**Kick-off: powered ankle-foot prosthesis for a bone-anchored implant, right leg**

Our gait laboratory needs a motor-driven ankle and foot for people who wear an implant in the bone instead of a socket. We will build 20 a year. Parts and labour should stay under 12,000 dollars each.

**Use**
- Wearers up to 100 kg; 1,200 N through the foot in walking.
- Ankle travel: 20° toes down, 10° toes up.
- Ankle torque: 59 Nm lasting, 178 Nm peak. Speed: 320°/s at light load.
- With the power off, the foot must still move.
- The laboratory must be able to record forces and moments in all directions.

**Fit**
- Implant stem: 18 mm round, ending in a 14 mm square, with a groove 0.35 mm deep 13 to 18 mm above its end.
- Skin is 440 mm above the floor. The foot goes into a size 45 sports shoe.
- Above the shoe: at most 120 mm wide, and at most 40 mm inward of the foot's centre line.
- Under 5 kg without the shoe.
- The prosthetist must be able to tilt the foot 5° each way against the stem with standard tools.
- Supply: our 36 V packs, fused at 30 A, changed by the wearer.

**Safety**
- The leg must let go before the bone suffers: below 35 Nm of twist and below 260 Nm of bending. It must hold 12 Nm of twist.
- A stop button in the wearer's hand must cut the drive.
- No electrical fault may reach the implant.
- Keep out fingers, grit and sweat. No immersion.
- Structure to ISO 10328.

**Our shop**
We are a small precision machine shop. There is no money for moulds or patterns. Deep pockets need a cutter of 6 mm or more. One fitter assembles with hand tools and a small press.

The designer's answer:

**How much ratio the ankle wants**

The hard numbers are 178 Nm and 320°/s, which is 5.6 rad/s. A flat outer-rotor motor 87 mm across gives 1.4 Nm lasting and 4.2 Nm peak (15 and 44 A at 0.095 Nm/A), and runs at 377 rad/s unloaded on 36 V. With three stages at 90% each, 73% of the torque arrives, so I need 178 / (4.2 × 0.73) = 58 to 1. At 5.6 rad/s the motor then turns at about 325 rad/s, which it can do at light load.

A strain-wave reducer would give that ratio in one unit, but it is dear and hard to turn backward, and the foot must move with the power off. Belts are cheap and run backward easily. Two belt stages alone would pass 81% of the torque and need 52 to 1, or 7.2 each. From a 17-tooth pulley that means 123 teeth at the ankle, 117 mm across at 3 mm pitch. At 58.7 mm radius, 178 Nm is 3.0 kN, or 95 N per mm on a 32 mm belt, and the teeth hold 46. Belts cannot take the last stage.

So a linkage takes it. Two belts, 17 to 63 and 24 to 90 teeth, give 13.9. The last pulley is a crank of 11.1 mm. A 64.5 mm coupler pulls a 38.5 mm rocker arm behind the ankle, as a calf pulls a heel. The ankle's 30° takes 126.7° of crank, so the mean ratio is 13.9 × 126.7 / 30 = 58.7. The price is that the ratio varies: 48 in mid travel, 109 at toes down.

At the motor's peak the first belt carries 4.2 Nm / 8.1 mm = 517 N, or 32 N/mm on 16 mm. The second carries 1.22 kN, or 38 N/mm on 32 mm.

**Pieces that carry the coupler's pull**

At toes up the coupler's lever about the ankle is 36.3 mm, so 178 Nm is 4.9 kN. Full-complement needle bearings fit the small eyes and are rated at 11 and 13 kN static. The ankle bearing nearer the coupler takes 69% of the pull plus half the wearer's load, about 4 kN against 9.4. Needles run straight on hardened steel, so crank, ankle shaft and middle axle are case-hardened and ground.

The coupler is milled 7075-T6. Its 4 × 16 mm web sees 77 MPa mean tension. It is straight, so it must swing past the crank's axis. That calls for a built-up crank, with the pulley as one cheek and a steel web as the other. An 8 mm dowel enters the pulley before the crank pin does and keeps both journals in line during pressing.

The rocker is also milled 7075-T6. At its pockets the column's section modulus is (28 × 22³ − 23 × 13³) / 12 / 11 = 1,876 mm³, so 178 Nm gives 95 MPa.

The linkage must never go over centre. The travel ends 26° and 31° short of the dead points. The rocker's column meets the housing at both ends of travel, polyurethane cords standing 1 mm proud cushion the last 1.6°, and the crank's dowel beds against lugs in the left half.

**A flat motor on the outer side**

Inward I have 40 mm, so the motor goes outside. The housing is 58 mm wide, and the flat motor with its board adds 42 mm at the hood. A slimmer motor of the same torque would be longer, and housing and axle nut leave only 120 − 64.5 = 55.5 mm for motor, board and cover.

The housing is two halves milled from 7075-T6. Casting would need patterns, which 20 a year cannot pay for. Side walls go down to 1.6 mm between ribs, and the inside corners of 4.2 and 3.2 mm suit cutters of 8 and 6 mm. Covers, guards and battery box are printed nylon, which needs no mould. Shafts, pulleys and rings are turned.

Both belts need tension after closing. The middle axle and the idler spindle are eccentric, each turned by a slot and locked by a nut on the left face.

**Letting go before the bone**

The connector has two releases. For twist, a shear pin would need replacing after every stumble. I use two rollers on sprung plungers in notches with 30° flanks. The disc springs press with 265 N/mm × 2 mm = 530 N, and 2 × 530 N × tan 30° × 23.4 mm = 14.3 Nm before friction and spring rise; I expect about 17 Nm. On plain faces 1,200 N would add some 4 Nm of friction, so the core turns between needle thrust bearings.

For bending, a single M6 bolt of 17-4PH holds the connector together. Its 3.8 mm neck parts at 11.34 mm² × 1,180 MPa = 13.4 kN. At the rim's mean radius of 15.75 mm that is 211 Nm. The full 178 Nm asks 11.3 kN of it.

The stem's square carries twist, and a slit collet on an 8° taper grips the round.

**Alignment, measurement and wires**

Alignment uses standard pyramids with four set screws. The lower adapter, the upper receiver, the carbon foot and its shell are bought, as proven parts cost less than testing my own. A six-axis load cell sits between the two pyramids. Its tray and the lower receiver are one milled piece, which saves height.

The housing touches the implant electrically. The drive board therefore floats: it is varnished, stands on a 0.5 mm polycarbonate liner with plastic spacers and screws, and has an isolated USB port. The stop button's loop feeds the gate drivers, so opening it cuts the drive. Braking current that the pack refuses goes into a 6.8 ohm resistor, (44 V)² / 6.8 ohm = 285 W in pulses.

The pack slides into a box behind the shin. Its leads run round the front to a plug on top of the actuator. The joint encoder sits on the housing and reads a magnet in the ankle shaft, so no wire crosses the moving joint.

**Building and opening it**

The motor goes on the right half first. Crank, coupler, rocker and pulleys are joined on the bench with both belts looped on. The pinion's flange is pressed on there too, with an anvil under the middle pulley's hub, so that no ball bearing takes the force. The idler goes into the right half, the group follows, and the left half closes on two dowels. The halves, the motor case and the covers close on a thin film of neutral-curing silicone, which is renewed after each opening. Then come belt tension, adapters, load cell, encoder, battery box, connector and foot.

A second-belt change means drawing off the pinion's flange. The adapter screws must stay M6 × 12: their tips clear the second belt by about 2.4 mm.

**Check against the brief**

- Travel 20° and 10°: met, under power too. Keeping 2° off each stop would leave 18° and 8°, so the controller uses those 2° too, at a slower pace. Squeezing a cord flush takes an estimated 400 N × 36 mm = 14 Nm, which the motor can spare; the cords' wear is to be tested.
- Peak 178 Nm: as a mean over the travel 4.2 × 58.7 × 0.73 = 180 Nm, but on my guess of 90% a stage, to be measured; missed in mid travel, where 4.2 × 48 × 0.73 = 147 Nm. A greater load turns the drive backward. Near the ends the motor could exceed 280 Nm, so the controller must limit the current there, at toes down to 178 / (109 × 0.73 × 0.095) = 23.5 A.
- Lasting 59 Nm: the same; 49 Nm in mid travel. The motor's heat in its closed case is to be tested. Full torque there takes a motor 178 / 147 = 1.21 times as strong at the same speed, and a wider second belt: does the laboratory want that?
- 320°/s: met at the mean ratio and light load, missed near the stops. At toes down even the unloaded motor gives 377 / 109 = 3.5 rad/s, 198°/s. Is full speed needed there, where the foot must stop anyway? At peak torque the 30 A fuse allows about a third of full speed.
- Foot moves with power off: there is no brake and no self-locking stage; the effort is to be tested.
- 1,200 N and ISO 10328: to be tested. The bought lower adapter is tested for 150 kg. The standard's breaking loads may part the break bolt first; the connector's moment under them has to be worked out.
- Width: met, 106.5 of 120 mm; 35.5 of 40 mm inward.
- Height: met; the top ring ends at 396.5 mm, the skin is at 440 mm.
- Mass: met. My budget is 3.72 kg; the pieces as drawn come nearer 4.2 kg, of 5 kg allowed.
- Tilt: 5° is asked, and at about that angle the pyramid's corners touch the lower receiver's bore as drawn, so the bore has to be relieved. The receiver's screw over the motor is set before the load cell goes on. A key's way to it has to be worked out.
- Stem and shoe: met, by a 14 mm square socket, an 18 mm collet with its bead 13 mm above the stem's end, and a size 29 foot. 36 V pack: the box is drawn for one of 52.4 × 21.4 mm with an XT30 socket; do the laboratory's packs match? The wearer needs a 2 mm hex key for the nylon set screw that holds it.
- Force recording: the load cell reads all six axes; its range has to be checked against 1,200 N and 178 Nm.
- Twist release: to be tested. I expect about 17 Nm, and anything from 15 to 29 Nm depending on friction.
- Bending release: 211 Nm worked out, or (13.4 + 1.2) kN × 15.75 mm = 230 Nm with 1,200 N pressing on the joint; to be tested. Both values must be cleared for each wearer's bone. A 4 mm neck parts at 14.8 kN, and (14.8 + 1.2) kN × 15.75 mm = 252 Nm would leave little below 260. The 3.8 mm neck leaves less reserve for walking, as 178 Nm asks 11.3 of the 13.4 kN, so the neck's fatigue is to be tested. The 8 kN preload keeps the rim shut to (8 + 1.2) kN × 15.75 mm = 145 Nm at most, so a higher one has to be worked out.
- Stop button and insulation: the button's loop is wired but ends open, so a button has to be chosen. Both are to be tested, the insulation of windings and load cell too.
- Fingers, grit and sweat: partly missed. Guards shut the housing's mouth and sealant closes the joints, but the gap at the stops stays open, and the housing is not watertight. A sewn sleeve from housing to foot shell must cover the gap. Its cut and its hold at both ends have to be worked out, and its drag is to be tested.
- Cost: not costed; parts and labour must be added up against 12,000 dollars. Belts, bought prosthetic parts and the absence of moulds serve it.

Three places worry me. Walking loads the second belt to about 29 N/mm, above the 20 I would trust for continuous duty, so belts are wearing parts. A snapped belt can throw the wearer, so each must be changed at a step count well inside its tested life. The crank's 1 mm root radii see an estimated 650 MPa at 178 Nm. The coupler's roots see about 190 MPa in walking. Both want a fatigue test.

The model below lacks the sleeve, the stop button, the stronger motor and the wider second belt. Still to do, all before release:

1. Turn and break bolts.
2. Work out and fit the sleeve. Work out the connector's moment, the bolt's preload and the key's way, relieve the lower receiver's bore, check the load cell's range and choose a stop button.
3. Run belts to failure.
4. Ask about torque, speed and packs, and add up the cost.
5. Do every other test named above, the fatigue of bolt, crank and coupler included.

design.py (build123d, millimetres) builds the pieces and their assembly, and ends with product, the parts list, where each made piece names the folder of its shop programs. Its other words: bodies: what moves as one, the first standing still; joins: how the copies of a body hold; joints: a tree, each at 0 in the pose drawn; holds_by: the pair that keeps a setting, or hand, or load; lifted: off the floor for this move; stops: copies that meet at the end of a range; loops: pins that close a linkage; couples: gears, screws, belts and cables; followers: pushed along until they touch; springs: their two ends; order: each copy with the way it comes from, and how far; show: about six seconds of the product at work; stands: false if it is held, hung or bolted down; mounted: what a wall, door or bench holds; bends: pressed aside as the other moves; carries: the load of its use; yearly: how many are made in a year; spec: the ratings, loads, sizes and flows of such a product; drives: what moves each axis; harnesses: wires and cables with their ends, holds and runs, cut to length. Part 1 of 4:

FILE: design.py
"""Powered ankle-foot prosthesis for a bone-anchored implant, right leg.

An outer-rotor motor drives two toothed belts; the last pulley is the crank of a four-bar
linkage whose rocker carries the foot. Pieces of the ankle module are drawn in side view:
x toward the toes, h up from the ankle axis, s from the middle plane toward the wearer's right.
"""
import functools
import math

from build123d import *


# ---------------------------------------------------------------- plane geometry


def polar(radius, angle, about=(0, 0)):
    return about[0] + radius * math.cos(math.radians(angle)), about[1] + radius * math.sin(math.radians(angle))


def heading(a, b):
    return math.degrees(math.atan2(b[1] - a[1], b[0] - a[0]))


def circle_of(radius, count, first=0, about=(0, 0)):
    return [polar(radius, first + k * 360 / count, about) for k in range(count)]


# ---------------------------------------------------------------- standards
PITCH = {2: 0.4, 2.5: 0.45, 3: 0.5, 4: 0.7, 5: 0.8, 6: 1, 8: 1.25}  # ISO metric coarse
CORE = {2: 1.6, 2.5: 2.05, 3: 2.5, 4: 3.3, 5: 4.2, 6: 5, 8: 6.8}
CLEAR = {2: 2.2, 2.5: 2.7, 3: 3.4, 4: 4.5, 5: 5.5, 6: 6.6, 8: 8.5}
SUNK_HEAD = 2.24  # ISO 10642 head, in diameters
FINE_PITCH = 1.5
LEAD_IN = 0.3
SEAT_FIT, SLIP_FIT = 0.007, 0.01  # k5 under a pressed inner ring; the play of a ring that slides on or in by hand
OUTPUT_BEARING = (17, 35, 10, 22.8)  # 6003: bore, outside, width, inner ring
SMALL_BEARING = (8, 22, 7, 12.5)  # 608
NOSE_BEARING, TAIL_BEARING = (12, 24, 6, 15.8), (8, 19, 6, 11.5)  # 6901, 698
ANKLE_NEEDLES, CRANK_NEEDLES, SMALL_NEEDLES = (15, 21, 12), (12, 16, 10), (10, 14, 10)  # drawn cups HK1512, HN1210, HN1010
# a drawn cup takes its grip and roundness from its seat: R6 in aluminium, N6 in steel
ANKLE_CUP_D, CRANK_CUP_D, HEEL_CUP_D, PINION_CUP_D = ANKLE_NEEDLES[1] - 0.03, CRANK_NEEDLES[1] - 0.025, SMALL_NEEDLES[1] - 0.025, SMALL_NEEDLES[1] - 0.015
CUP_SHOULDER = 0.8
THRUST_BEARING = (35, 52, 4)  # AXK 3552 between two AS washers
SMALL_SEAT_D = SMALL_BEARING[1] - 0.012  # M7, as this outer ring turns
OUTPUT_SEAT_D, NOSE_SEAT_D, TAIL_SEAT_D = [size[1] + SLIP_FIT for size in (OUTPUT_BEARING, NOSE_BEARING, TAIL_BEARING)]  # H7
MAGNET_D, MAGNET_T = 6, 2.5

# ---------------------------------------------------------------- axes and drive
ANKLE_Z = 128
TOES_DOWN, TOES_UP = 20, 10
ANKLE = (0, 0)
MOTOR = (7, 78)
OUTPUT = (-13.3, 67.3)
MIDDLE = polar(55.25, -37.6, OUTPUT)  # centres of the 100-tooth belt
AXLE_THROW, AXLE_SET = 1, 60  # the middle axle is eccentric, and tensions the second belt
AXLE_PIVOT = polar(AXLE_THROW, AXLE_SET, MIDDLE)
IDLER_PIVOT, IDLER_THROW, IDLER_SET = (33.5, 78), 2, 134  # sets the first belt's path to between 230.5 and 232.3
IDLER = polar(IDLER_THROW, IDLER_SET, IDLER_PIVOT)
INPUT_TEETH, MIDDLE_TEETH, PINION_TEETH, OUTPUT_TEETH = 17, 63, 24, 90  # 13.9 to 1
BELT_PITCH, PITCH_LINE, BELT_BACK = 3, 0.38, 1.25  # 3MGT belts
GROOVE_DEPTH, GROOVE_MOUTH, GROOVE_R, GROOVE_TIP_R = 1.15, 2.3, 0.85, 0.25  # 3MGT groove
BELT_1_S, BELT_2_S = (8.3, 24.3), (-25.9, 6.1)
CRANK, COUPLER, ROCKER, ROCKER_ANGLE = 11.1, 64.5, 38.5, 174
HEEL_PIN = polar(ROCKER, ROCKER_ANGLE)


def crank_angle(ankle):
    heel = polar(ROCKER, ROCKER_ANGLE + ankle)
    diagonal = math.dist(OUTPUT, heel)
    return heading(OUTPUT, heel) - math.degrees(math.acos((CRANK**2 + diagonal**2 - COUPLER**2) / (2 * CRANK * diagonal)))


CRANK_ANGLE = crank_angle(0)
CRANK_PIN = polar(CRANK, CRANK_ANGLE, OUTPUT)

# ---------------------------------------------------------------- housing
HALF, TOP, FRONT = 29, 120, 65  # the front lies behind the actuator
BACK_ARC = [(-48, TOP), (-60, 72), (-42, -1)]
UPPER_CORNERS = [5, 8, 36, 25]  # top rear, bottom rear, bottom front, top front
LOBE, LOBE_R = (0, 12), 54
UPPER_ROUND, LOBE_ROUND = 4, 8
WALL, ROOM_S, POCKET_S, SEAT_S, RELIEF = 2, 21.5, 27.4, 27.5, 0.4
LEFT_FLOOR_S, RIGHT_FLOOR_S, FLANGE_FLOOR_S = 26.5, 25.5, 26.5  # beside the belts and the middle pulley
BELT_2_ROOM = [(*OUTPUT, 44.4), (*AXLE_PIVOT, 14)]
BELT_1_ROOM = [(*AXLE_PIVOT, 32.3), (*IDLER_PIVOT, 13.6), (*MOTOR, 10.3)]
ROOM_CORNER, POCKET_CORNER, RIB = 4.2, 3.2, 3
ANKLE_BOSS_D, ANKLE_BOSS_S = 26, SEAT_S - ANKLE_NEEDLES[2]
OUTPUT_BOSS_D, OUTPUT_BOSS_S = 40, SEAT_S - OUTPUT_BEARING[2]
JOURNAL_BOSS_D, JOURNAL_BOSS_S = 20.6, 32  # stands out into a window of the motor case
JOURNAL_FLOOR_S = JOURNAL_BOSS_S - CUP_SHOULDER
JOURNAL_S = JOURNAL_FLOOR_S - CRANK_NEEDLES[2]
STOP_ROOT, STOP_LUG = (24.3, -4), [(32, 8.2, 2), (30.5, 14, 3), (28.1, 39, -8)]  # a crank stop's rounds: distance, angle past the dowel, radius
BUMPER_D, BUMPER_BORE, BUMPER_PROUD, BUMPER_DEPTH = 6, 2.5, 1, 36  # cushions the last 1.6 degrees
RIGHT_SCREWS = [(-51, 96.6), (-54, 43)]  # the lower one lies further back, to clear the output pulley
LEFT_SCREWS = [(-27, 113), (49, 106), (58, 66), (24, -27), (-28, -23.5)]
DOWELS, DOWEL_D, DOWEL_DEPTH, KNOCK_OUT_D = [(-43.5, 104), (-47, 33)], 3, 9, 2.5
SCREW_SEAT_S, SCREW_SEAT_D, SCREW_THREAD = 26, 6, 10.5
STOP_H = -26  # upper end of the two stop faces
PYLON_X, ADAPTER_PITCH, ADAPTER_THREAD = 14, 36, 9  # prosthetic four-hole mount, M6
CASE_SCREWS = [polar(39, a) for a in (20, 128, 248)]
CAP_SCREWS = [(-16, 28), (-4.5, 23.5)]
BOX_TOP_SCREW, BOX_LOW_SCREW, BOX_SCREW_S, BOX_THREAD = (-40, TOP), (-53.7, 18), 11, 7
OUTPUT_RELIEF_D, TAIL_RELIEF_D = 30, 16
AXLE_JOURNAL_D, AXLE_LAND_D, AXLE_LAND_S, AXLE_WASHER_T, FLANGE_ROOM_D = 6, 11, 25.5, 1.6, 27
IDLER_JOURNAL_D, IDLER_HOLE_D, IDLER_BODY_D, IDLER_S = 4, 4.2, 6.5, 9.3
IDLER_RUN_OUT, SPINDLE_SHOULDER_S, SPINDLE_END_S, SETTING_SLOT = IDLER_S + 0.4, 25, 28.7, (1, 1.2)
MAGNET_HOLE_D = 11

# ---------------------------------------------------------------- linkage
ROCKER_S, ROCKER_HUB_R, COLUMN, EYE_R, ROCKER_BLEND = 14, 13.5, 11, 10, 5.5
ARM_BLEND, RAMP_R = 16, 8
ROCKER_SEAT_D = ANKLE_NEEDLES[0] - 0.03
SOLE_X, SOLE_H = (-38, 26), (-58, -47)
FOOT_BOLTS = [-28, 18]
ARM_S, ARM_H, FORK_S, FORK_END = (-2.4, 19.6), 24, (3, 14.2), -23
LEFT_RAMP, RIGHT_RAMP = (-14, -29), (-17, -28)  # where the arm runs from the width of the hub into that of its fork
COLUMN_POCKET, COLUMN_WEB = [(0, -26, 6.5), (0, -42, 6.5)], 2.5
GUARD_R, GUARD_WALL, GUARD_ANGLE, GUARD_PLAY, GUARD_FIT = 30.5, 1.6, 60, 0.5, 0.2
GUARD_SCREW, GUARD_SEAT_S, GUARD_PLUG_H = (0, -28), 5.5, -30
COUPLER_S, COUPLER_T, COUPLER_WEB, COUPLER_WAIST, BIG_EYE_R, SMALL_EYE_R = 3.2, CRANK_NEEDLES[2] + CUP_SHOULDER, 4, 16, 11.5, 10.2
COUPLER_BLEND, COUPLER_ROOT_R = 40, 1  # where the web's edges and its faces run into the eyes
HEEL_PIN_D, CRANK_PIN_D = SMALL_NEEDLES[0], CRANK_NEEDLES[0]
OUTPUT_S, SPOKE_S, OUTPUT_RIM_BORE = (-26, 6.1), (0.5 - OUTPUT_BOSS_S, 2.6), 77
WEB_S, WEB_R, CRANK_END_S, CRANK_ROOT_R, ROOT_R, SHIM_T = (14.1, 20.6), 10, -14, 1, 0.5, 0.5
# the dowel enters the pulley ahead of the crank pin, and so keeps the journals in line; its far end runs between the crank stops
CRANK_DOWEL_R, CRANK_DOWEL_ANGLE, CRANK_DOWEL_D, CRANK_DOWEL_L, CRANK_EAR_R = 27.5, -15, 8, 45, 7
CRANK_DOWEL = polar(CRANK_DOWEL_R, CRANK_DOWEL_ANGLE)
HEEL_SEAT_D, CRANK_SEAT_D, DOWEL_SEAT_D, DOWEL_GUIDE_D = HEEL_PIN_D - 0.03, CRANK_PIN_D - 0.035, CRANK_DOWEL_D - 0.02, CRANK_DOWEL_D + 0.02
FLAT, FLAT_WIDTH = 0.6, 7
OUTPUT_WINDOW_R, OUTPUT_WINDOW_TIPS = 4.2, {30: 24, 84: 15.5, 138: 15.5, 192: 15.5, 246: 15.5, 300: 17.5}
OUTPUT_WINDOW = [(*polar(34, a), OUTPUT_WINDOW_R) for a in (-17, 0, 17)]
PINION_S = (-26.1, 6.6)
MIDDLE_S, FLANGE_T, FLANGE_D, FLANGE_PILOT_D, FLANGE_SCREWS_R = (8.1, 24.5), 1.5, 62, 43, 25.5
MIDDLE_SEAT_D, MIDDLE_WINDOWS, MIDDLE_WINDOW_D = 16.8, circle_of(20.2, 9, 20), 11.5
MIDDLE_END_S, MIDDLE_NEEDLES_S, MIDDLE_BEARING_S = -27, -24, 17.5
KEY, KEY_LENGTH, KEY_S, KEY_SINK = 3, 8, 12.2, 1.8  # DIN 6885
KEYWAY_TOP = MIDDLE_SEAT_D / 2 + 1.4
CROSS_PIN_D, CROSS_PIN_L, CROSS_PIN_S = 3, 30, 37.75

# ---------------------------------------------------------------- actuator
CASE_D, CASE_BORE, CASE_FLOOR_S, CASE_RIM_S = 100, 89, 31.5, 49
SPIGOT_D, SPIGOT_S, NOSE_S = 27, 24.7, CASE_FLOOR_S - NOSE_BEARING[2]
INPUT_S, INPUT_CORE_D = (7.6, NOSE_S), 13  # the teeth run out against the nose bearing
RIM_ANGLES = (35, 60, 110, 180, 250, 300, 325)
RIM_SCREWS = [polar(47.25, a) for a in RIM_ANGLES]
CASE_WALL, SCALLOP_W, SCALLOP_MARGIN = 2.5, 10.6, 8  # the wall is thinned between the rim screws
RIM_THREAD, CASE_WINDOWS, CASE_WINDOW_D = 7, [polar(29.5, a) for a in (68, -52)], 27
ROTOR_S, ROTOR_SCREWS, STATOR_S, STATOR_BORE = (32.5, 34.5, 46.5), circle_of(16, 4, 45), (37.5, 45.5), 56
ROTOR_PILOT_D, ROTOR_HUB_D, ROTOR_HUB_S = 24.5, 38, 41  # the rotor goes on over pinion and nose bearing
TAIL_S, MOUNT_S, BOARD_S, BOARD_T = 42, 51, 53, 1.6
MOUNT_POCKETS, MOUNT_POCKET_D = circle_of(18.5, 6), 12
BOARD_D, BOARD_HOLES = 87, [(-34, 19), (-38, -4), (34, -17), (26, 22)]
LINER_T = 0.5
LINER_S = MOUNT_S + LINER_T
PHASE_X, PHASE_PITCH, PHASE_SLOT, BOARD_NOTCH = 36, 3.2, 5.5, (32.5, 6)
PHASE_PADS = [(23.5, h) for h in (6, 0, -6)]
THERMAL_PAD, THERMAL_PAD_AT, THERMAL_PAD_T = (12, 38), (14.5, 0), 2.5  # under the bridge, which squeezes it by a fifth
# the brake resistor (TO-247) lies on the stator mount; its places are (outward, along the rim) at its angle
BRAKE_ANGLE, BRAKE_AT, BRAKE_BODY, BRAKE_HOLE_D = 212, (34.2, -1.3), (15.8, 20.7, 5), 3.6
BRAKE_SCREW, BRAKE_PADS, BRAKE_LEAD_PITCH = (BRAKE_AT[0], -6.3), (BRAKE_AT[0], 13.2), 10.16
COVER_RIM_S, COVER_CROWN_S, COVER_HOOD_S, COVER_SCREW_S = 61, 65, 71, 59
USB_X, XT30_X, SENSOR_SOCKET, ENCODER_SOCKET = -2, 14, 23, -47
PORT_W, PORT_S, PORT_SEAL_T = 14, 62.6, 2  # the cover's two slots on top
USB_SEAL, XT30_SEAL = (USB_X, 46, 55.9, (11, 7)), (XT30_X, 43.2, 57.2, (10.2, 5.2))  # x, h, middle and section of the plug
LABEL_R, LABEL_CORNER, LABEL_DEPTH = 39.5, (-5, 14), 0.4  # recess for the rating plate
LAMPS = [(-0.5, -5), (-0.5, -10)]

# ---------------------------------------------------------------- joint encoder
CAP_D, CAP_S, CAP_TAB_S = 33, 39.5, 32
ENCODER_HOLES = [(x, h) for x in (-9.5, 9.5) for h in (-5.5, 5.5)]
ENCODER_D, ENCODER_S, ENCODER_T, ANKLE_MAGNET_S = 28.5, 32.5, 1, 30

# ---------------------------------------------------------------- battery box
DOCK = Plane(origin=(-71.4, 40, 0), x_dir=(*polar(1, 3), 0), z_dir=(*polar(1, 93), 0))  # the pack's shaft leans back
BOX_OUTLINE = [(-89.4, 124), (-84.1, 24), (-79, 19), (-50, 13), (-44, 60), (-44, 129), (-59, 129), (-70, 124)]
BOX_S, SHAFT_X, SHAFT_Y, PACK_SEAT, PACK_SCREW_Z = 29, 22, 53, 7, 49
DOCK_SIZE, DOCK_PLUG, DOCK_HOLES, LEAD_HOLE = (20, 48), (2.7, 14), [(-6.5, -20), (-6.5, 20)], (-68.5, 27)
SHAFT_MOUTH_Z, SHAFT_FLARE, KEY_RIB, KEY_RIB_Z = (78, 84), 1.2, (1.6, 10), (64, 76)
DOCK_PADS = [(-0.3, -6), (5.7, -6)]
DOCK_PINS = [(DOCK_PLUG[0], DOCK_PLUG[1] + y) for y in (2.5, -2.5)]  # XT30
PACK_LABEL, PACK_LABEL_Z = (47, 15), 94.5
BOX_TAB_H, BOX_LOW_SEAT_X = TOP + 4, -57

# ---------------------------------------------------------------- adapters and connector, heights above the floor
PYRAMID_Z = (ANKLE_Z + TOP, 297)
PYRAMID_BASE, DOME_R, DOME_CENTRE, PYRAMID_NECK, PYRAMID_TOP = 6, 25, -12.3, 9.6, 21  # modular pyramid
PYRAMID_WAIST, PYRAMID_SLOPE, PYRAMID_GRIP = 5.6, 14, 16.8
PYRAMID_D, PYRAMID_HEAD_D, PYRAMID_ROOT_R, PYRAMID_GROOVE = 46, 21.4, 3.2, (45.2, 2, 3)
PYRAMID_SCREWS, PYRAMID_SEAT_D = circle_of(16.8, 4, 45), 12
ADAPTER_W, ADAPTER_T, ADAPTER_RISE, ADAPTER_HOLLOW = 51, 5, 4, (28, 5)  # a tall dome, so that the receiver has a full rim under its screws
GRIPPED_Z = (PYRAMID_Z[0] + ADAPTER_RISE, PYRAMID_Z[1])
RECEIVER_D, RECEIVER_Z, RECEIVER_BLEND = 45, 256.5, 1.5
TRAY_D, TRAY_Z, TRAY_NOSE, TRAY_NOSE_W = 70, (281.5, 287, 295), 68, 28
TRAY_VENTS, TRAY_NOSE_VENT, VENT_D, VENT_Z, VENT_MOUTH_D = (214, 263), 42, 3, 289.5, 6
TRAY_HOLLOW_D, TRAY_HOLLOW_Z = 34, 278.5
CELL_D, CELL_BORE, CELL_SCREWS_R, CELL_TAIL_W = 65, 20, 28.5, 20
BOOT = [(86, -6, 290), (88, -32, 254)]
CLAMP_ANGLE, PINCH_SCREWS = -36, [(31, 16), (31, 26)]
CONNECTOR_Z, CONNECTOR_D, FLUTES = 332, 70, 18
LOWER_FLUTE, UPPER_FLUTE = (10, 1.7), (30, 0.8)  # radius, depth
UPPER_FLUTE_Z = (374, 393)
CORE_FLANGE_Z, CORE_NECK_D, CORE_TOP, BASE_THREAD_D, BASE_NECK_D = (342, 356), THRUST_BEARING[0], 386, 62, 60
RACE_Z = (CORE_FLANGE_Z[0] - THRUST_BEARING[2], CORE_FLANGE_Z[1] + THRUST_BEARING[2])
NOTCH_Z, NOTCH_BORE, NOTCH_SEAT = (343, 356), 52.2, 57
NOTCH_DEPTH, NOTCH_FLANK, NOTCH_ROOT_R, NOTCH_CREST_R = 0.8, 30, 3.2, 3  # a roller's lift, and the slope that it climbs
PLUNGER_BORE, PLUNGER_L, PLUNGER_Z, DISC_SPRING = 10.2, 10.5, sum(CORE_FLANGE_Z) / 2, (5.2, 10)
ROLLER_D, ROLLER_L, ROLLER_PLAY, ROLLER_PIN, ROLLER_PIN_Z = 7, 5.5, 0.2, (2.5, 9.8), 8.4
ROLLER_X, ROLLER_PIN_SEAT_D = NOTCH_BORE / 2 + NOTCH_DEPTH - ROLLER_D / 2, ROLLER_PIN[0] - 0.02
PLUNGER_D, STACK_HALF, PLUNGER_FORK_Z = PLUNGER_BORE - 0.04, ROLLER_X - ROLLER_PIN_Z, ROLLER_PIN_Z - ROLLER_D / 2 - ROLLER_PLAY
CORD, NECK_SEAL_D, NECK_GROOVE_D, NECK_GROOVE_Z, RIM_SEAL_Z = 1.5, 32.5, 32.9, (366.4, 368.5), (355.1, 356.3)  # O-rings, squeezed 17 and 20%
NECK_BORE, RING_THREAD_Z = CORE_NECK_D + 0.4, 334.5
FUSE_Z, FUSE_HEAD_Z, FUSE_DOWELS, FUSE_DOWEL_L, FUSE_DOWEL_PROUD = 332.5, 325, circle_of(11, 2, 90), 8, 1.5  # where the connector parts
FUSE_D, FUSE_NECK_D, FUSE_NECK_Z, FUSE_NECK_R, FUSE_FLATS, FUSE_HEAD_D, FUSE_ROOM_D = 6, 3.8, (327.5, 330.5), 2, 10, 11.7, 16
BASE_BOSS_D, BASE_BOSS_Z, BASE_BOSS_R = 29, 341.7, 3
LOWER_LOCK, UPPER_LOCK, LOCK_GROOVE_D = (64, 351), (64, 375), 32.6  # angle and height of the rings' lock screws
RING_POCKET_R, RING_POCKET_W, RING_POCKET_MARGIN, RING_POCKET_Z = 26.2, 11.6, 23, 390
SQUARE, SQUARE_CORNER, SQUARE_Z, SQUARE_LEAD_IN, STEM_D = 14, 3.2, (356, 364), 1.2, 18
COLLET_Z, COLLET_D, COLLET_TAPER, COLLET_SLIT, COLLET_BRIDGE, BEAD_D = (369, 392), 26, 8, 1.5, 1, 17.4


def pitch_r(teeth):
    return teeth * BELT_PITCH / math.pi / 2


def tip_d(teeth):
    return 2 * (pitch_r(teeth) - PITCH_LINE)


def taper_d(z):
    return COLLET_D - 2 * (CORE_TOP - z) * math.tan(math.radians(COLLET_TAPER))


# ---------------------------------------------------------------- half sections of turned pieces
# Each corner is (diameter, place along the axis), then a chamfer, or a radius if negative.
ANKLE_SHAFT = [(9, -27, 0.3), (ANKLE_NEEDLES[0], -27, 0.8), (ANKLE_NEEDLES[0], 27, 0.8), (9, 27, 0.3)]
MAGNET_HOLDER = [(0, 21), (8.9, 21, 0.3), (8.9, 27), (10, 27), (10, ANKLE_MAGNET_S, 0.3), (0, ANKLE_MAGNET_S)]  # keeps the steel out of the magnet's field
SPACER = [(ROCKER_SEAT_D, 0, 0.2), (24, 0, 0.3), (24, 1.45), (ROCKER_SEAT_D, 1.45)]  # thrust washer, ground to leave 0.1 of end play
OUTPUT_HUB = [(0, -SEAT_S), (OUTPUT_BEARING[0] + SEAT_FIT, -SEAT_S, 0.5), (OUTPUT_BEARING[0] + SEAT_FIT, -OUTPUT_BOSS_S), (21, -OUTPUT_BOSS_S), (21, SPOKE_S[0]), (0, SPOKE_S[0])]
CRANK_PIN_SECTION = [(0, CRANK_END_S), (CRANK_PIN_D, CRANK_END_S, 0.6), (CRANK_PIN_D, WEB_S[0], -CRANK_ROOT_R), (15, WEB_S[0]), (0, WEB_S[0] + 2)]
CRANK_JOURNAL = [(0, WEB_S[1] - 2), (15, WEB_S[1]), (CRANK_PIN_D, WEB_S[1], -CRANK_ROOT_R), (CRANK_PIN_D, JOURNAL_FLOOR_S - 0.5, LEAD_IN), (0, JOURNAL_FLOOR_S - 0.5)]
MIDDLE_SHAFT = [(PINION_CUP_D, MIDDLE_END_S, 0.3), (MIDDLE_SEAT_D + 0.04, MIDDLE_END_S, 0.2), (MIDDLE_SEAT_D + 0.04, MIDDLE_BEARING_S - 0.3, 0.3), (10.6, MIDDLE_BEARING_S - 0.3),
                (10.6, MIDDLE_NEEDLES_S + SMALL_NEEDLES[2]), (PINION_CUP_D, MIDDLE_NEEDLES_S + SMALL_NEEDLES[2])]
MIDDLE_AXLE = [(0, -AXLE_LAND_S), (13, -AXLE_LAND_S), (13, 1 - AXLE_LAND_S), (SMALL_NEEDLES[0], 1 - AXLE_LAND_S, -ROOT_R), (SMALL_NEEDLES[0], MIDDLE_BEARING_S, 0.3),
               (SMALL_BEARING[0] + SEAT_FIT, MIDDLE_BEARING_S), (SMALL_BEARING[0] + SEAT_FIT, SPINDLE_SHOULDER_S), (0, SPINDLE_SHOULDER_S)]
AXLE_ENDS = [(0, -35.5), (AXLE_JOURNAL_D, -35.5, 0.7), (AXLE_JOURNAL_D, -30.5), (4.6, -30.5), (4.6, -28.9), (AXLE_JOURNAL_D - 0.04, -28.9),
             (AXLE_JOURNAL_D - 0.04, SPINDLE_END_S, 0.5), (0, SPINDLE_END_S)]
PINION_FLANGE = [(MIDDLE_SEAT_D, 0), (24.5, 0), (24.5, 0.9, 0.3), (MIDDLE_SEAT_D, 0.9)]
MIDDLE_HUB = [(MIDDLE_SEAT_D, PINION_S[1], 0.3), (FLANGE_PILOT_D, PINION_S[1], 0.3), (FLANGE_PILOT_D, 26, 0.3), (SMALL_SEAT_D, 26, 0.3),
              (SMALL_SEAT_D, MIDDLE_BEARING_S), (MIDDLE_SEAT_D, MIDDLE_BEARING_S)]
ROTOR_SHAFT = [(0, INPUT_S[0]), (INPUT_CORE_D, INPUT_S[0]), (INPUT_CORE_D, NOSE_S), (NOSE_BEARING[0] + SEAT_FIT, NOSE_S, -0.3), (NOSE_BEARING[0] + SEAT_FIT, TAIL_S, 0.5),
               (TAIL_BEARING[0] + SEAT_FIT, TAIL_S), (TAIL_BEARING[0] + SEAT_FIT, 50.5, 0.3), (0, 50.5)]
ROTOR_HUB = [(NOSE_BEARING[0] + 0.03, CASE_FLOOR_S, 0.3), (15, CASE_FLOOR_S), (15, 32.2), (ROTOR_PILOT_D, 32.2, 0.3), (ROTOR_PILOT_D, ROTOR_S[1]),
             (ROTOR_HUB_D, ROTOR_S[1], 0.3), (ROTOR_HUB_D, ROTOR_HUB_S, 0.3), (NOSE_BEARING[0] + 0.03, ROTOR_HUB_S)]
IDLER_SPINDLE = [(0, -34), (4, -34, 0.5), (4, -28.5), (3, -28.5), (3, -LEFT_FLOOR_S), (IDLER_BODY_D, -LEFT_FLOOR_S, 0.2), (IDLER_BODY_D, IDLER_S), (0, IDLER_S)]
MOTOR_CASE = [(21.5, SPIGOT_S), (SPIGOT_D - 0.04, SPIGOT_S, 0.5), (SPIGOT_D - 0.04, HALF), (CASE_D, HALF, 0.5), (CASE_D, CASE_RIM_S, 0.3),
              (CASE_BORE, CASE_RIM_S, 0.3), (CASE_BORE, CASE_FLOOR_S), (NOSE_SEAT_D, CASE_FLOOR_S, 0.3), (NOSE_SEAT_D, NOSE_S), (21.5, NOSE_S)]
STATOR_MOUNT = [(51, STATOR_S[0], 0.3), (STATOR_BORE - 0.05, STATOR_S[0], 0.5), (STATOR_BORE - 0.05, STATOR_S[1]), (60, STATOR_S[1]), (60, 48),
                (CASE_BORE - 0.06, 48, 0.3), (CASE_BORE - 0.06, CASE_RIM_S), (CASE_D, CASE_RIM_S, 0.3), (CASE_D, MOUNT_S), (TAIL_RELIEF_D, MOUNT_S), (TAIL_RELIEF_D, 48.2),
                (TAIL_SEAT_D, 48.2), (TAIL_SEAT_D, TAIL_S, 0.3), (51, TAIL_S)]
PYRAMID_PLATE = [(0, -2), (CELL_BORE - 0.2, -2, 0.3), (CELL_BORE - 0.2, 0), (PYRAMID_D, 0, 0.5), (PYRAMID_D, PYRAMID_BASE, 0.5), (0, PYRAMID_BASE)]
RECEIVER = [(0, RECEIVER_Z), (RECEIVER_D, RECEIVER_Z, 0.5), (RECEIVER_D, TRAY_Z[0], -RECEIVER_BLEND), (52, TRAY_Z[0]), (0, TRAY_Z[0] + 2)]
RECEIVER_SOCKET = [(0, RECEIVER_Z), (37.5, RECEIVER_Z), (31.6, 259.45), (24.6, 261.45), (24.6, 268), (28, 268), (28, 275), (0, 275)]  # room for 7 degrees of tilt
CONNECTOR_SPIGOT = [(CLEAR[FUSE_D], FUSE_HEAD_Z), (FUSE_ROOM_D, FUSE_HEAD_Z), (FUSE_ROOM_D, 320.5, 0.3), (36, 320.5, 1), (36, FUSE_Z, 1), (29, FUSE_Z), (28, CONNECTOR_Z),
                    (CLEAR[FUSE_D], CONNECTOR_Z)]  # M36 x 1.5 of rotatable receivers
BREAK_BOLT = [(0, 321.5), (FUSE_HEAD_D, 321.5, 0.5), (FUSE_HEAD_D, FUSE_HEAD_Z), (FUSE_D, FUSE_HEAD_Z, -0.25), (FUSE_D, 341, 0.5), (0, 341)]
CONNECTOR_BASE = [(0, FUSE_Z), (BASE_THREAD_D, FUSE_Z, 1), (BASE_THREAD_D, 343), (BASE_NECK_D, 344), (BASE_NECK_D, RIM_SEAL_Z[0], 0.2), (NOTCH_SEAT, RIM_SEAL_Z[0], 0.2),
                  (NOTCH_SEAT, NOTCH_Z[0]), (NOTCH_BORE, NOTCH_Z[0], 1), (NOTCH_BORE, RACE_Z[0]), (BASE_BOSS_D, RACE_Z[0], -BASE_BOSS_R), (BASE_BOSS_D, BASE_BOSS_Z), (0, BASE_BOSS_Z)]
NOTCH_RING = [(NOTCH_BORE, NOTCH_Z[0]), (NOTCH_SEAT + 0.09, NOTCH_Z[0], 0.6), (NOTCH_SEAT + 0.09, RIM_SEAL_Z[0]), (56, RIM_SEAL_Z[0]), (56, NOTCH_Z[1]), (NOTCH_BORE, NOTCH_Z[1], 0.8)]
CONNECTOR_CORE = [(0, CORE_FLANGE_Z[0]), (NOTCH_BORE - 0.08, CORE_FLANGE_Z[0], 0.5), (NOTCH_BORE - 0.08, CORE_FLANGE_Z[1], 0.5), (CORE_NECK_D, CORE_FLANGE_Z[1], -0.4),
                  (CORE_NECK_D, NECK_GROOVE_Z[0]), (NECK_GROOVE_D, NECK_GROOVE_Z[0]), (NECK_GROOVE_D, NECK_GROOVE_Z[1]), (CORE_NECK_D, NECK_GROOVE_Z[1]),
                  (CORE_NECK_D, 370), (LOCK_GROOVE_D, 370), (LOCK_GROOVE_D, 378),
                  (CORE_NECK_D, 378), (CORE_NECK_D, CORE_TOP, 1), (COLLET_D, CORE_TOP), (taper_d(SQUARE_Z[1]), SQUARE_Z[1]), (0, SQUARE_Z[1])]
PLUNGER = [(0, 0), (PLUNGER_D, 0, 0.3), (PLUNGER_D, PLUNGER_L, 0.3), (0, PLUNGER_L)]
ROLLER = [(ROLLER_PIN[0] + 0.05, 0), (ROLLER_D, 0, 0.2), (ROLLER_D, ROLLER_L, 0.2), (ROLLER_PIN[0] + 0.05, ROLLER_L)]
# the collet's bead lies in the stem's groove, and its head behind a lip of the upper ring, which so draws it out of the taper
COLLET = [(BEAD_D, COLLET_Z[0], 0.3), (taper_d(COLLET_Z[0]), COLLET_Z[0]), (COLLET_D, CORE_TOP), (COLLET_D, 386.7), (24.4, 386.7), (24.4, 389.7), (25.3, 389.7),
          (25.3, COLLET_Z[1], 0.6), (STEM_D, COLLET_Z[1], 0.6), (STEM_D, 371.3), (BEAD_D, 371)]
# the lower ring's top falls away from the seal, so that sweat and wash water run off
LOWER_RING = [(BASE_THREAD_D, RING_THREAD_Z), (62.6, RING_THREAD_Z - 0.3), (62.6, CONNECTOR_Z), (CONNECTOR_D, CONNECTOR_Z, 1), (CONNECTOR_D, 361, 1.5),
              (58, 361, -0.5), (58, 369), (37, 370), (NECK_BORE, 370), (NECK_BORE, RACE_Z[1], 0.8),
              (52.4, RACE_Z[1]), (52.4, RIM_SEAL_Z[1]), (BASE_NECK_D + 0.38, RIM_SEAL_Z[1]), (BASE_NECK_D + 0.38, 348),
              (62.6, 348), (62.6, 345), (BASE_THREAD_D, 345)]
UPPER_RING = [(35.6, 371, 0.3), (CONNECTOR_D, 371, 1), (CONNECTOR_D, UPPER_FLUTE_Z[1], 1), (60, UPPER_FLUTE_Z[1]), (60, 395), (66, 395), (66, 396.5, 0.5), (19, 396.5, 0.8),
              (19, COLLET_Z[1]), (25.8, COLLET_Z[1]), (25.8, 389.5), (24.6, 389.5), (24.6, 388, 0.3), (35.6, 388), (35.6, 385), (CORE_NECK_D, 385), (CORE_NECK_D, 378.5), (35.6, 378.5)]
# with the ring undone the bead rides over the stem's shallow ramps at about 100 N; with the ring tight it cannot open
STEM = [(0, SQUARE_Z[1] + 0.5), (BEAD_D - 0.1, SQUARE_Z[1] + 0.5), (STEM_D, 365.7), (STEM_D, 368.4), (BEAD_D - 0.1, 369.4), (BEAD_D - 0.1, 373.5), (STEM_D, 374.5),
        (STEM_D, 409), (21, 409, 1), (21, 424, 0.5), (0, 424)]

# ---------------------------------------------------------------- shoe and foot
# Level outlines: height, heel end, toe end, half width at the heel, half width at the ball.
SOLE_ROWS = [(0, -112, 196, 44, 51), (9, -117, 200, 47, 54), (20, -116, 203, 47, 54), (33, -110, 204, 45, 53), (46, -103, 202, 42, 51)]
LAST_ROWS = [(16, -101, 198, 40, 48), (32, -102, 200, 41, 49), (47, -101, 199, 41, 47), (59, -100, 183, 41, 39), (65, -99, 136, 40, 33),
             (76, -97, 102, 40, 31), (90, -93, 78, 39, 29), (104, -89, 62, 39, 27), (119, -84, 54, 38, 26)]
SOLE_TOP = [(-130, 41), (-66, 37), (-32, 38), (-6, 43), (23, 32), (50, 26), (87, 24), (122, 26), (177, 31), (210, 36)]
SOLE_BOTTOM = [(-130, 3), (-112, 0), (-12, 0), (0, 9), (36, 9), (47, 0), (135, 0), (172, 5), (210, 20)]
FOOTBED = [(-130, 35), (-40, 35), (0, 33), (60, 23), (120, 21), (210, 26)]
COLLAR = [(-125, 117), (-88, 117), (-75, 110), (-65, 94), (-52, 87), (-34, 91), (-15, 99), (4, 104), (28, 103), (55, 100), (90, 94)]
AIR_WINDOWS = [(-112, -72, 18, 12), (-50, -18, 15, 13), (70, 96, 10, 7), (116, 134, 13, 6)]  # from, to, height of the middle, height
WINDOW_RIM, WINDOW_RIM_PROUD = 4, 1.2
ARCH_PANEL, ARCH_SINK = [(-21, 32), (-9, 38), (0, 36), (18, 27), (56, 21), (54, 14), (42, 4), (-2, 4), (0, 17), (-7, 25)], 1.5
PULL_LOOP, PULL_LOOP_W = [(-95.5, 90, 2), (-92, 113, 4)], 14  # the two bends of the strap at the heel
CAGE_RIBS = [(-84, -58, 78), (-66, -26, 78), (-42, 4, 82), (-12, 28, 84), (22, 46, 84), (56, 64, 82), (84, 86, 74), (112, 112, 66), (138, 140, 60), (162, 164, 58)]  # foot, tip, its height
SHELL_TOP, SHELL_INSET, SHELL_WALL = 97, 4, 3.5
SHELL_FLOOR = [(-130, 43), (-50, 43), (100, 29), (210, 29)]
BLADE_Z, BLADE_T, BLADE_W = ANKLE_Z + SOLE_H[0], 8, 48
BLADE_X, BLADE_CORNER, HEEL_LEAF_T, TOE_LEAF_T = (-85, 178), 18, 4, 3
HEEL_LOCK, TOE_POCKET_X = (-76, 55), 145  # tip and top of the shell's heel lip

UP, DOWN = (Align.CENTER, Align.CENTER, Align.MIN), (Align.CENTER, Align.CENTER, Align.MAX)
CUT = Mode.SUBTRACT

# ---------------------------------------------------------------- sketches and features used throughout


def half_section(corners):
    with BuildSketch(Plane.XZ) as sketch:
        Polygon(*[(c[0] / 2, c[1]) for c in corners], align=None)
        for d, z, size in (c for c in corners if len(c) == 3):
            corner = sketch.vertices().sort_by_distance((d / 2, z, 0))[0]
            chamfer(corner, size) if size > 0 else fillet(corner, -size)
    return sketch.sketch


def level(sketch, s):
    return Pos(0, 0, s) * sketch


def round_bar(d, start, end, at=((0, 0),), mode=Mode.ADD):
    with Locations(*[(*p, min(start, end)) for p in at]):
        Cylinder(d / 2, abs(end - start), align=UP, mode=mode)


def holes(d, start, end, at=((0, 0),)):
    round_bar(d, start, end, at, CUT)


def drilled_depth(d, thread):
    return thread + 3 * PITCH[d]


def tapped(d, thread):
    """A blind tapped hole, down from each current location."""
    Cylinder(d / 2, thread, align=DOWN, mode=CUT)
    Cylinder(CORE[d] / 2, drilled_depth(d, thread), align=DOWN, mode=CUT)


def countersunk(d, depth):
    """A clearance hole for a countersunk screw, down from each current location."""
    Cylinder(CLEAR[d] / 2, depth, align=DOWN, mode=CUT)
    Cone(d / 2, SUNK_HEAD * d / 2, (SUNK_HEAD - 1) * d / 2, align=DOWN, mode=CUT)


def facing(point, way):
    return Plane(origin=point, z_dir=way).location


def wrap(circles):
    """Arcs and tangents, anticlockwise round circles (x, y, radius); a negative radius is passed on its inner side."""
    touch = []
    for a, b in zip(circles, circles[1:] + circles[:1]):
        touch.append(heading(a, b) - math.degrees(math.acos((a[2] - b[2]) / math.dist(a[:2], b[:2]))))
    path = []
    for k, (a, b) in enumerate(zip(circles, circles[1:] + circles[:1])):
        way = math.copysign(1, a[2])
        sweep = way * ((touch[k] - touch[k - 1]) * way % 360)
        path.append(Edge.make_three_point_arc(*[polar(a[2], touch[k - 1] + sweep * t, a) for t in (0, 0.5, 1)]))
        path.append(Edge.make_line(polar(a[2], touch[k], a), polar(b[2], touch[k], b)))
    return path


def hull(*circles):
    return Face(Wire(wrap(list(circles))))


def disc(d, middle):
    return Pos(*middle) * Face(Wire.make_circle(d / 2))


def arc_slot(radius, width, start, end):
    with BuildSketch() as sketch:
        SlotArc(Edge.make_three_point_arc(*[polar(radius, start + (end - start) % 360 * t) for t in (0, 0.5, 1)]), width)
    return sketch.sketch


def toothed(teeth):
    tip, rounds = tip_d(teeth) / 2, []
    half = math.degrees(math.asin(GROOVE_MOUTH / 2 / (tip - GROOVE_TIP_R)))
    for angle in (k * 360 / teeth for k in range(teeth)):
        before, after = [(*polar(tip - GROOVE_TIP_R, a), GROOVE_TIP_R) for a in (angle - half, angle + half)]
        rounds += [before, (*polar(tip - GROOVE_DEPTH + GROOVE_R, angle), -GROOVE_R), after]
    return hull(*rounds)


def turned(corners):
    with BuildPart() as part:
        revolve(half_section(corners), Axis.Z)
    return part.part


# ---------------------------------------------------------------- housing


def upper_lobe(inset=0):
    corners = [BACK_ARC[0], BACK_ARC[2], (FRONT, BACK_ARC[2][1]), (FRONT, TOP)]
    with BuildSketch() as sketch:
        with BuildLine():
            ThreePointArc(*BACK_ARC)
            Polyline(*corners[1:], corners[0])
        make_face()
        if inset:
            offset(amount=-inset, kind=Kind.INTERSECTION)
        for corner, radius in zip(corners, UPPER_CORNERS):
            if radius > inset:
                fillet(sketch.vertices().sort_by_distance((*corner, 0))[0], radius - inset)
    return sketch.sketch


def swing_gap(inset=0):
    """The opening for the rocker's column; its two flanks are the hard stops."""
    flank = lambda x, angle: [polar(depth, angle - 90, polar(x, angle)) for depth in (15, 55)]
    return Face(Wire.make_polygon(flank(inset - COLUMN, -TOES_DOWN) + flank(COLUMN - inset, TOES_UP)[::-1]))


def bumpers():
    """One lies in each flank of the swing gap."""
    return [polar(BUMPER_DEPTH, angle - 90, polar(way * (COLUMN + BUMPER_D / 2 - BUMPER_PROUD), angle)) for way, angle in ((1, TOES_UP), (-1, -TOES_DOWN))]


def free_floor(corner, upper_wall, lobe_wall):
    """The floor that lies a corner radius clear of walls, screw bosses and pads."""
    toward_wall = [(-8, 2), (-8, -2), (0, 8), (5, 6), (8, 0), (2, -5), (-2, -7), (-12, 12), (-8, -2)]
    margin = corner + upper_wall - WALL
    with BuildSketch() as sketch:
        add(upper_lobe(upper_wall + corner))
        with Locations(LOBE):
            Circle(LOBE_R - lobe_wall - corner)
        for (x, h), (dx, dh) in zip(RIGHT_SCREWS + LEFT_SCREWS + DOWELS, toward_wall):
            add(hull((x, h, 3.8 + margin), (x + dx, h + dh, 3.8 + margin)), mode=CUT)
        pads = [((PYLON_X, TOP), ADAPTER_PITCH + 12, 2 * ADAPTER_THREAD), ((BOX_TOP_SCREW[0] - 6, TOP), 20, 23), ((BOX_LOW_SCREW[0], BOX_LOW_SCREW[1] + 4), 10, 16), ((0, STOP_H - 20), 70, 40)]
        for middle, width, height in pads:
            with Locations(middle):
                RectangleRounded(width + 2 * margin, height + 2 * margin, margin + 1, mode=CUT)
    return sketch.sketch


@functools.cache
def room_outline():
    with BuildSketch() as sketch:
        add(free_floor(ROOM_CORNER, WALL, WALL))
        add(swing_gap(ROOM_CORNER))
        for x, h, radius in (BELT_1_ROOM[0], BELT_2_ROOM[0], (*ANKLE, GUARD_R + GUARD_PLAY)):
            with Locations((x, h)):
                Circle(radius - ROOM_CORNER)
        offset(sketch.faces().sort_by(SortBy.AREA)[-1], ROOM_CORNER)
    return sketch.sketch


@functools.cache
def wall_pockets(right):
    """Pockets that leave a side wall 1.6 thick between its bosses and ribs."""
    bosses = [(ANKLE, 16), (IDLER_PIVOT, 6)]
    ribs = [(ANKLE, OUTPUT, 2 * RIB), (OUTPUT, (-18, TOP), RIB), (OUTPUT, (-62, 70), RIB), (ANKLE, (-56, 12), RIB), (ANKLE, (0, -45), 2 * RIB), (ANKLE, (56, -6), RIB),
            (AXLE_PIVOT, (32, TOP), RIB), (AXLE_PIVOT, (FRONT, AXLE_PIVOT[1]), RIB), (AXLE_PIVOT, ANKLE, RIB), (OUTPUT, (FRONT, 80), RIB)]
    if right:
        bosses += [(OUTPUT, 12), (AXLE_PIVOT, 8), (MOTOR, 16.5), *[(p, 5) for p in case_screws()], *[(p, 4) for p in CAP_SCREWS]]
        ribs += [(IDLER_PIVOT, LEFT_SCREWS[1], RIB)]
    with BuildSketch() as floor:
        add(free_floor(POCKET_CORNER, WALL + 1, WALL + 4))
        for middle, radius in bosses:
            with Locations(middle):
                Circle(radius + POCKET_CORNER, mode=CUT)
        for a, b, width in ribs:
            add(hull((*a, width / 2 + POCKET_CORNER), (*b, width / 2 + POCKET_CORNER)), mode=CUT)
        if not right:
            add(hull(*[(x, h, radius + POCKET_CORNER + WALL) for x, h, radius in BELT_2_ROOM]), mode=CUT)
    with BuildSketch() as pockets:
        add([Face(f.outer_wire().offset_2d(POCKET_CORNER)) for f in floor.faces() if f.area > 12])
    return pockets.sketch


def belt_floor(right):
    """Where a side wall is thinned for its belt; the left one also seats the idler's spindle."""
    with BuildSketch() as sketch:
        add(hull(*(BELT_1_ROOM if right else BELT_2_ROOM)))
        if not right:
            add(hull((*IDLER_PIVOT, 4.5), (*OUTPUT, 4.5)))
    return sketch.sketch


def crank_stops():
    """The output bearing's boss and its two lugs. At each end of the travel the crank's dowel beds in one, so that the motor cannot force the linkage over centre."""
    bed = (CRANK_DOWEL_R, math.degrees((CRANK_DOWEL_D / 2 - ROOM_CORNER) / CRANK_DOWEL_R))
    rounds = []
    for ankle, way in ((TOES_UP, 1), (-TOES_DOWN, -1)):
        end = crank_angle(ankle) + CRANK_DOWEL_ANGLE
        lug = [(*polar(distance, end + way * angle, OUTPUT), radius) for distance, angle, radius in [(*STOP_ROOT, -ROOM_CORNER), (*bed, -ROOM_CORNER), *STOP_LUG]]
        rounds += [(*OUTPUT, OUTPUT_BOSS_D / 2), *lug[::way]]
    return hull(*rounds)

def bearing_bosses(right):
    """Outline and inner end of each."""
    return [(disc(ANKLE_BOSS_D, ANKLE), ANKLE_BOSS_S), (disc(JOURNAL_BOSS_D, OUTPUT), JOURNAL_S) if right else (crank_stops(), OUTPUT_BOSS_S)]


def case_screws():
    return [on_motor(*p) for p in CASE_SCREWS]


def adapter_screws():
    """Those in one half: (x, s)."""
    return [(PYLON_X + way * ADAPTER_PITCH / 2, ADAPTER_PITCH / 2) for way in (-1, 1)]


def housing_half(right):
    """What both halves share, with the outside toward +s."""
    with BuildPart() as lobe:
        with Locations(Pos(*LOBE) * Rot(0, 0, 90)):
            Cylinder(LOBE_R, HALF, align=UP)
        fillet(lobe.edges().group_by(Axis.Z)[-1], LOBE_ROUND)
    with BuildPart() as half:
        extrude(upper_lobe(), HALF)
        fillet(half.edges().group_by(Axis.Z)[-1], UPPER_ROUND)
        add(lobe.part)
        extrude(room_outline(), ROOM_S, dir=(0, 0, 1), mode=CUT)
        extrude(level(wall_pockets(right), ROOM_S), POCKET_S - ROOM_S, dir=(0, 0, 1), mode=CUT)
        extrude(level(belt_floor(right), ROOM_S), (RIGHT_FLOOR_S if right else LEFT_FLOOR_S) - ROOM_S, dir=(0, 0, 1), mode=CUT)
        for outline, s in bearing_bosses(right):
            extrude(level(outline, s), POCKET_S - s, dir=(0, 0, 1))
        holes(BUMPER_D, 0, ROCKER_S, bumpers())
        # screws and dowels of the joint face
        heads, threads = (RIGHT_SCREWS, LEFT_SCREWS) if right else (LEFT_SCREWS, RIGHT_SCREWS)
        holes(CLEAR[3], 0, HALF, heads)
        holes(SCREW_SEAT_D, SCREW_SEAT_S, HALF, heads)
        with Locations(*[facing((*p, 0), (0, 0, -1)) for p in threads]):
            tapped(3, SCREW_THREAD)
        holes(DOWEL_D, 0, DOWEL_DEPTH, DOWELS)
        # ankle bearing and middle axle
        holes(ANKLE_CUP_D, ANKLE_BOSS_S, SEAT_S, [ANKLE])
        holes(AXLE_JOURNAL_D, ROOM_S, HALF, [AXLE_PIVOT])
        # threads for the pyramid adapter and the battery box
        with Locations(*[facing((x, TOP, s), (0, 1, 0)) for x, s in adapter_screws()]):
            Cylinder(3, ADAPTER_THREAD + 1, align=DOWN, mode=CUT)
        with Locations(facing((*BOX_TOP_SCREW, BOX_SCREW_S), (0, 1, 0))):
            tapped(3, BOX_THREAD)
        with Locations(facing((*BOX_LOW_SCREW, BOX_SCREW_S), (-1, 0, 0))):
            Cylinder(1.5, 2 * BOX_THREAD, mode=CUT)
    return half.part


def seat_mouths(part, s, diameters):
    """The round edges at a level that take a lead-in."""
    return [e for e in part.edges().filter_by(GeomType.CIRCLE) if e.is_closed and abs(e.arc_center.Z - s) < 0.01 and any(abs(2 * e.radius - d) < 0.005 for d in diameters)]


def make_right_housing():
    with BuildPart() as part:
        add(housing_half(True))
        round_bar(JOURNAL_BOSS_D, HALF, JOURNAL_BOSS_S, [OUTPUT])
        holes(CRANK_CUP_D, JOURNAL_S, JOURNAL_FLOOR_S, [OUTPUT])
        holes(SPIGOT_D, JOURNAL_S, JOURNAL_BOSS_S, [MOTOR])
        holes(2 * BELT_1_ROOM[0][2], RIGHT_FLOOR_S, FLANGE_FLOOR_S, [AXLE_PIVOT])  # room for the middle pulley's flange
        round_bar(AXLE_LAND_D, AXLE_LAND_S, FLANGE_FLOOR_S, [AXLE_PIVOT])
        holes(AXLE_JOURNAL_D, AXLE_LAND_S, HALF, [AXLE_PIVOT])
        holes(MAGNET_HOLE_D, SEAT_S, HALF, [ANKLE])
        holes(IDLER_JOURNAL_D, ROOM_S, HALF, [IDLER_PIVOT])
        holes(3, ROOM_S, HALF, case_screws())
        holes(2.5, ROOM_S, HALF, CAP_SCREWS)
        holes(KNOCK_OUT_D, DOWEL_DEPTH, HALF, DOWELS)
        chamfer(seat_mouths(part, ANKLE_BOSS_S, [ANKLE_CUP_D]) + seat_mouths(part, JOURNAL_S, [CRANK_CUP_D])
                + seat_mouths(part, RIGHT_FLOOR_S, [AXLE_JOURNAL_D, IDLER_JOURNAL_D]), LEAD_IN)
    return part.part


def make_left_housing():
    with BuildPart() as part:
        add(housing_half(False))
        holes(OUTPUT_SEAT_D, OUTPUT_BOSS_S, SEAT_S, [OUTPUT])
        holes(OUTPUT_RELIEF_D, SEAT_S, SEAT_S + RELIEF, [OUTPUT])
        holes(FLANGE_ROOM_D, LEFT_FLOOR_S, POCKET_S, [AXLE_PIVOT])  # room for the pinion's flange
        round_bar(AXLE_LAND_D, AXLE_LAND_S, POCKET_S, [AXLE_PIVOT])
        holes(AXLE_JOURNAL_D, AXLE_LAND_S, HALF, [AXLE_PIVOT])
        holes(IDLER_HOLE_D, ROOM_S, HALF, [IDLER_PIVOT])
        chamfer(seat_mouths(part, ANKLE_BOSS_S, [ANKLE_CUP_D]) + seat_mouths(part, OUTPUT_BOSS_S, [OUTPUT_SEAT_D]) + seat_mouths(part, AXLE_LAND_S, [AXLE_JOURNAL_D]), LEAD_IN)
        mirror(about=Plane.XY, mode=Mode.REPLACE)
    return part.part


def setting_slot(x, s):
    with Locations((x, 0, s)):
        Box(8, *SETTING_SLOT, align=UP, mode=CUT)


def make_middle_axle():
    with BuildPart() as part:
        revolve(half_section(MIDDLE_AXLE), Axis.Z)
        revolve(Pos(AXLE_THROW, 0) * half_section(AXLE_ENDS), Axis((AXLE_THROW, 0, 0), (0, 0, 1)))
        setting_slot(AXLE_THROW, AXLE_ENDS[0][1])
    return part.part


def make_idler_spindle():
    with BuildPart() as part:
        revolve(half_section(IDLER_SPINDLE), Axis.Z)
        round_bar(SMALL_BEARING[0] + SEAT_FIT, IDLER_S, SPINDLE_SHOULDER_S, [(IDLER_THROW, 0)])
        revolve(half_section([(IDLER_BODY_D, IDLER_S), (14, IDLER_S), (14, IDLER_RUN_OUT), (IDLER_BODY_D, IDLER_RUN_OUT)]), Axis.Z, mode=CUT)
        round_bar(IDLER_JOURNAL_D - 0.04, SPINDLE_SHOULDER_S, SPINDLE_END_S)
        chamfer(part.edges().group_by(Axis.Z)[-1], LEAD_IN)
        setting_slot(0, IDLER_SPINDLE[0][1])
    return part.part


# ---------------------------------------------------------------- linkage


def rocker_outline():
    with BuildSketch() as sketch:
        add(hull((*ANKLE, ROCKER_HUB_R), (*HEEL_PIN, EYE_R)))
        Rectangle(2 * COLUMN, -SOLE_H[0], align=(Align.CENTER, Align.MAX))
        with Locations((sum(SOLE_X) / 2, sum(SOLE_H) / 2)):
            RectangleRounded(SOLE_X[1] - SOLE_X[0], SOLE_H[1] - SOLE_H[0], 2)
        fillet([v for v in sketch.vertices() if abs(v.X + COLUMN) < 0.01 and -ARM_H < v.Y < 0], ARM_BLEND)
        fillet([v for v in sketch.vertices() if abs(abs(v.X) - COLUMN) < 0.01 and (abs(v.Y - SOLE_H[1]) < 0.01 or -ROCKER_HUB_R < v.Y < 0)], ROCKER_BLEND)
    return sketch.sketch


def arm_plan():
    """The rocker seen from above: hub, two blended ramps, and a fork with a round throat."""
    ramps = [(LEFT_RAMP[1], ARM_S[0]), (LEFT_RAMP[0], -ROCKER_S), (RIGHT_RAMP[0], ROCKER_S), (RIGHT_RAMP[1], ARM_S[1])]
    heel, gap = -2 * ROCKER, FORK_S[1] - FORK_S[0]
    with BuildSketch(Plane.XZ) as sketch:
        Polygon((heel, ARM_S[0]), *ramps[:2], (SOLE_X[1], -ROCKER_S), (SOLE_X[1], ROCKER_S), *ramps[2:], (heel, ARM_S[1]), align=None)
        fillet([v for v in sketch.vertices() if heel < v.X < 0], RAMP_R)
        with Locations((heel, sum(FORK_S) / 2)):
            SlotOverall(2 * (FORK_END - heel), gap, mode=CUT)
    return sketch.sketch


def make_rocker():
    with BuildPart() as part:
        extrude(arm_plan(), ARM_H, both=True)
        with Locations((0, -ARM_H, 0)):
            Box(4 * ROCKER, -SOLE_H[0], 2 * ROCKER_S, align=(Align.CENTER, Align.MAX, Align.CENTER))
        extrude(rocker_outline(), HALF, both=True, mode=Mode.INTERSECT)
        for way in (1, -1):
            extrude(level(hull(*COLUMN_POCKET), way * COLUMN_WEB), ROCKER_S, dir=(0, 0, way), mode=CUT)
        holes(CLEAR[3], -COLUMN_WEB, COLUMN_WEB, [GUARD_SCREW])  # on the column's neutral axis
        holes(ROCKER_SEAT_D, -ROCKER_S, ROCKER_S)
        holes(HEEL_SEAT_D, *ARM_S, [HEEL_PIN])
        chamfer(seat_mouths(part, ROCKER_S, [ROCKER_SEAT_D]) + seat_mouths(part, -ROCKER_S, [ROCKER_SEAT_D]) + seat_mouths(part, ARM_S[1], [HEEL_SEAT_D]), LEAD_IN)
        with Locations(facing((0, 0, 0), (1, 0, 0))):
            Cylinder(2, ROCKER_HUB_R + 1, align=UP, mode=CUT)
        with Locations(*[facing((x, SOLE_H[0], 0), (0, 1, 0)) for x in FOOT_BOLTS]):
            Cylinder(4, 14, align=UP, mode=CUT)
    return part.part


def make_guard():
    """Two of these close round the rocker's column, and keep the housing's mouth shut against grit and fingers."""
    width, (_, pocket_h, pocket_r) = ROOM_S - GUARD_PLAY, COLUMN_POCKET[0]
    with BuildPart() as part:
        with BuildSketch(Plane.XY.offset(GUARD_FIT)):
            Circle(GUARD_R)
            Circle(GUARD_R - GUARD_WALL, mode=CUT)
            Polygon((0, 0), *[polar(2 * GUARD_R, way * GUARD_ANGLE - 90) for way in (-1, 0, 1)], align=None, mode=Mode.INTERSECT)
        extrude(amount=width - GUARD_FIT)
        Box(2 * (COLUMN + GUARD_FIT), 3 * GUARD_R, 2 * (ROCKER_S + GUARD_FIT), mode=CUT)
        plug = hull(*[(0, h, pocket_r - GUARD_FIT) for h in (pocket_h, GUARD_PLUG_H)])  # keys into the column's pocket
        extrude(level(plug, COLUMN_WEB), width - COLUMN_WEB, dir=(0, 0, 1))
        holes(CLEAR[3], 0, width, [GUARD_SCREW])
        with BuildSketch(Plane.XY.offset(GUARD_SEAT_S)):  # takes the M3 nut, or the screw's head
            with Locations(GUARD_SCREW):
                RegularPolygon(CAP_HEAD[3] / 2 + GUARD_FIT, 6, major_radius=False)
        extrude(amount=width, mode=CUT)
    return part.part


def make_ankle_shaft():
    with BuildPart() as part:
        revolve(half_section(ANKLE_SHAFT), Axis.Z)
        with Locations((ANKLE_NEEDLES[0] / 2 - FLAT, 0, 0)):
            Box(2, 12, FLAT_WIDTH, align=(Align.MIN, Align.CENTER, Align.CENTER), mode=CUT)
    return part.part


def make_magnet_holder():
    with BuildPart() as part:
        revolve(half_section(MAGNET_HOLDER), Axis.Z)
        holes(MAGNET_D + 0.1, ANKLE_MAGNET_S - MAGNET_T, ANKLE_MAGNET_S)
    return part.part


def make_spacer():
    return turned(SPACER)


COUPLER_EYES = [((0, 0), BIG_EYE_R, CRANK_CUP_D), ((COUPLER, 0), SMALL_EYE_R, HEEL_CUP_D)]
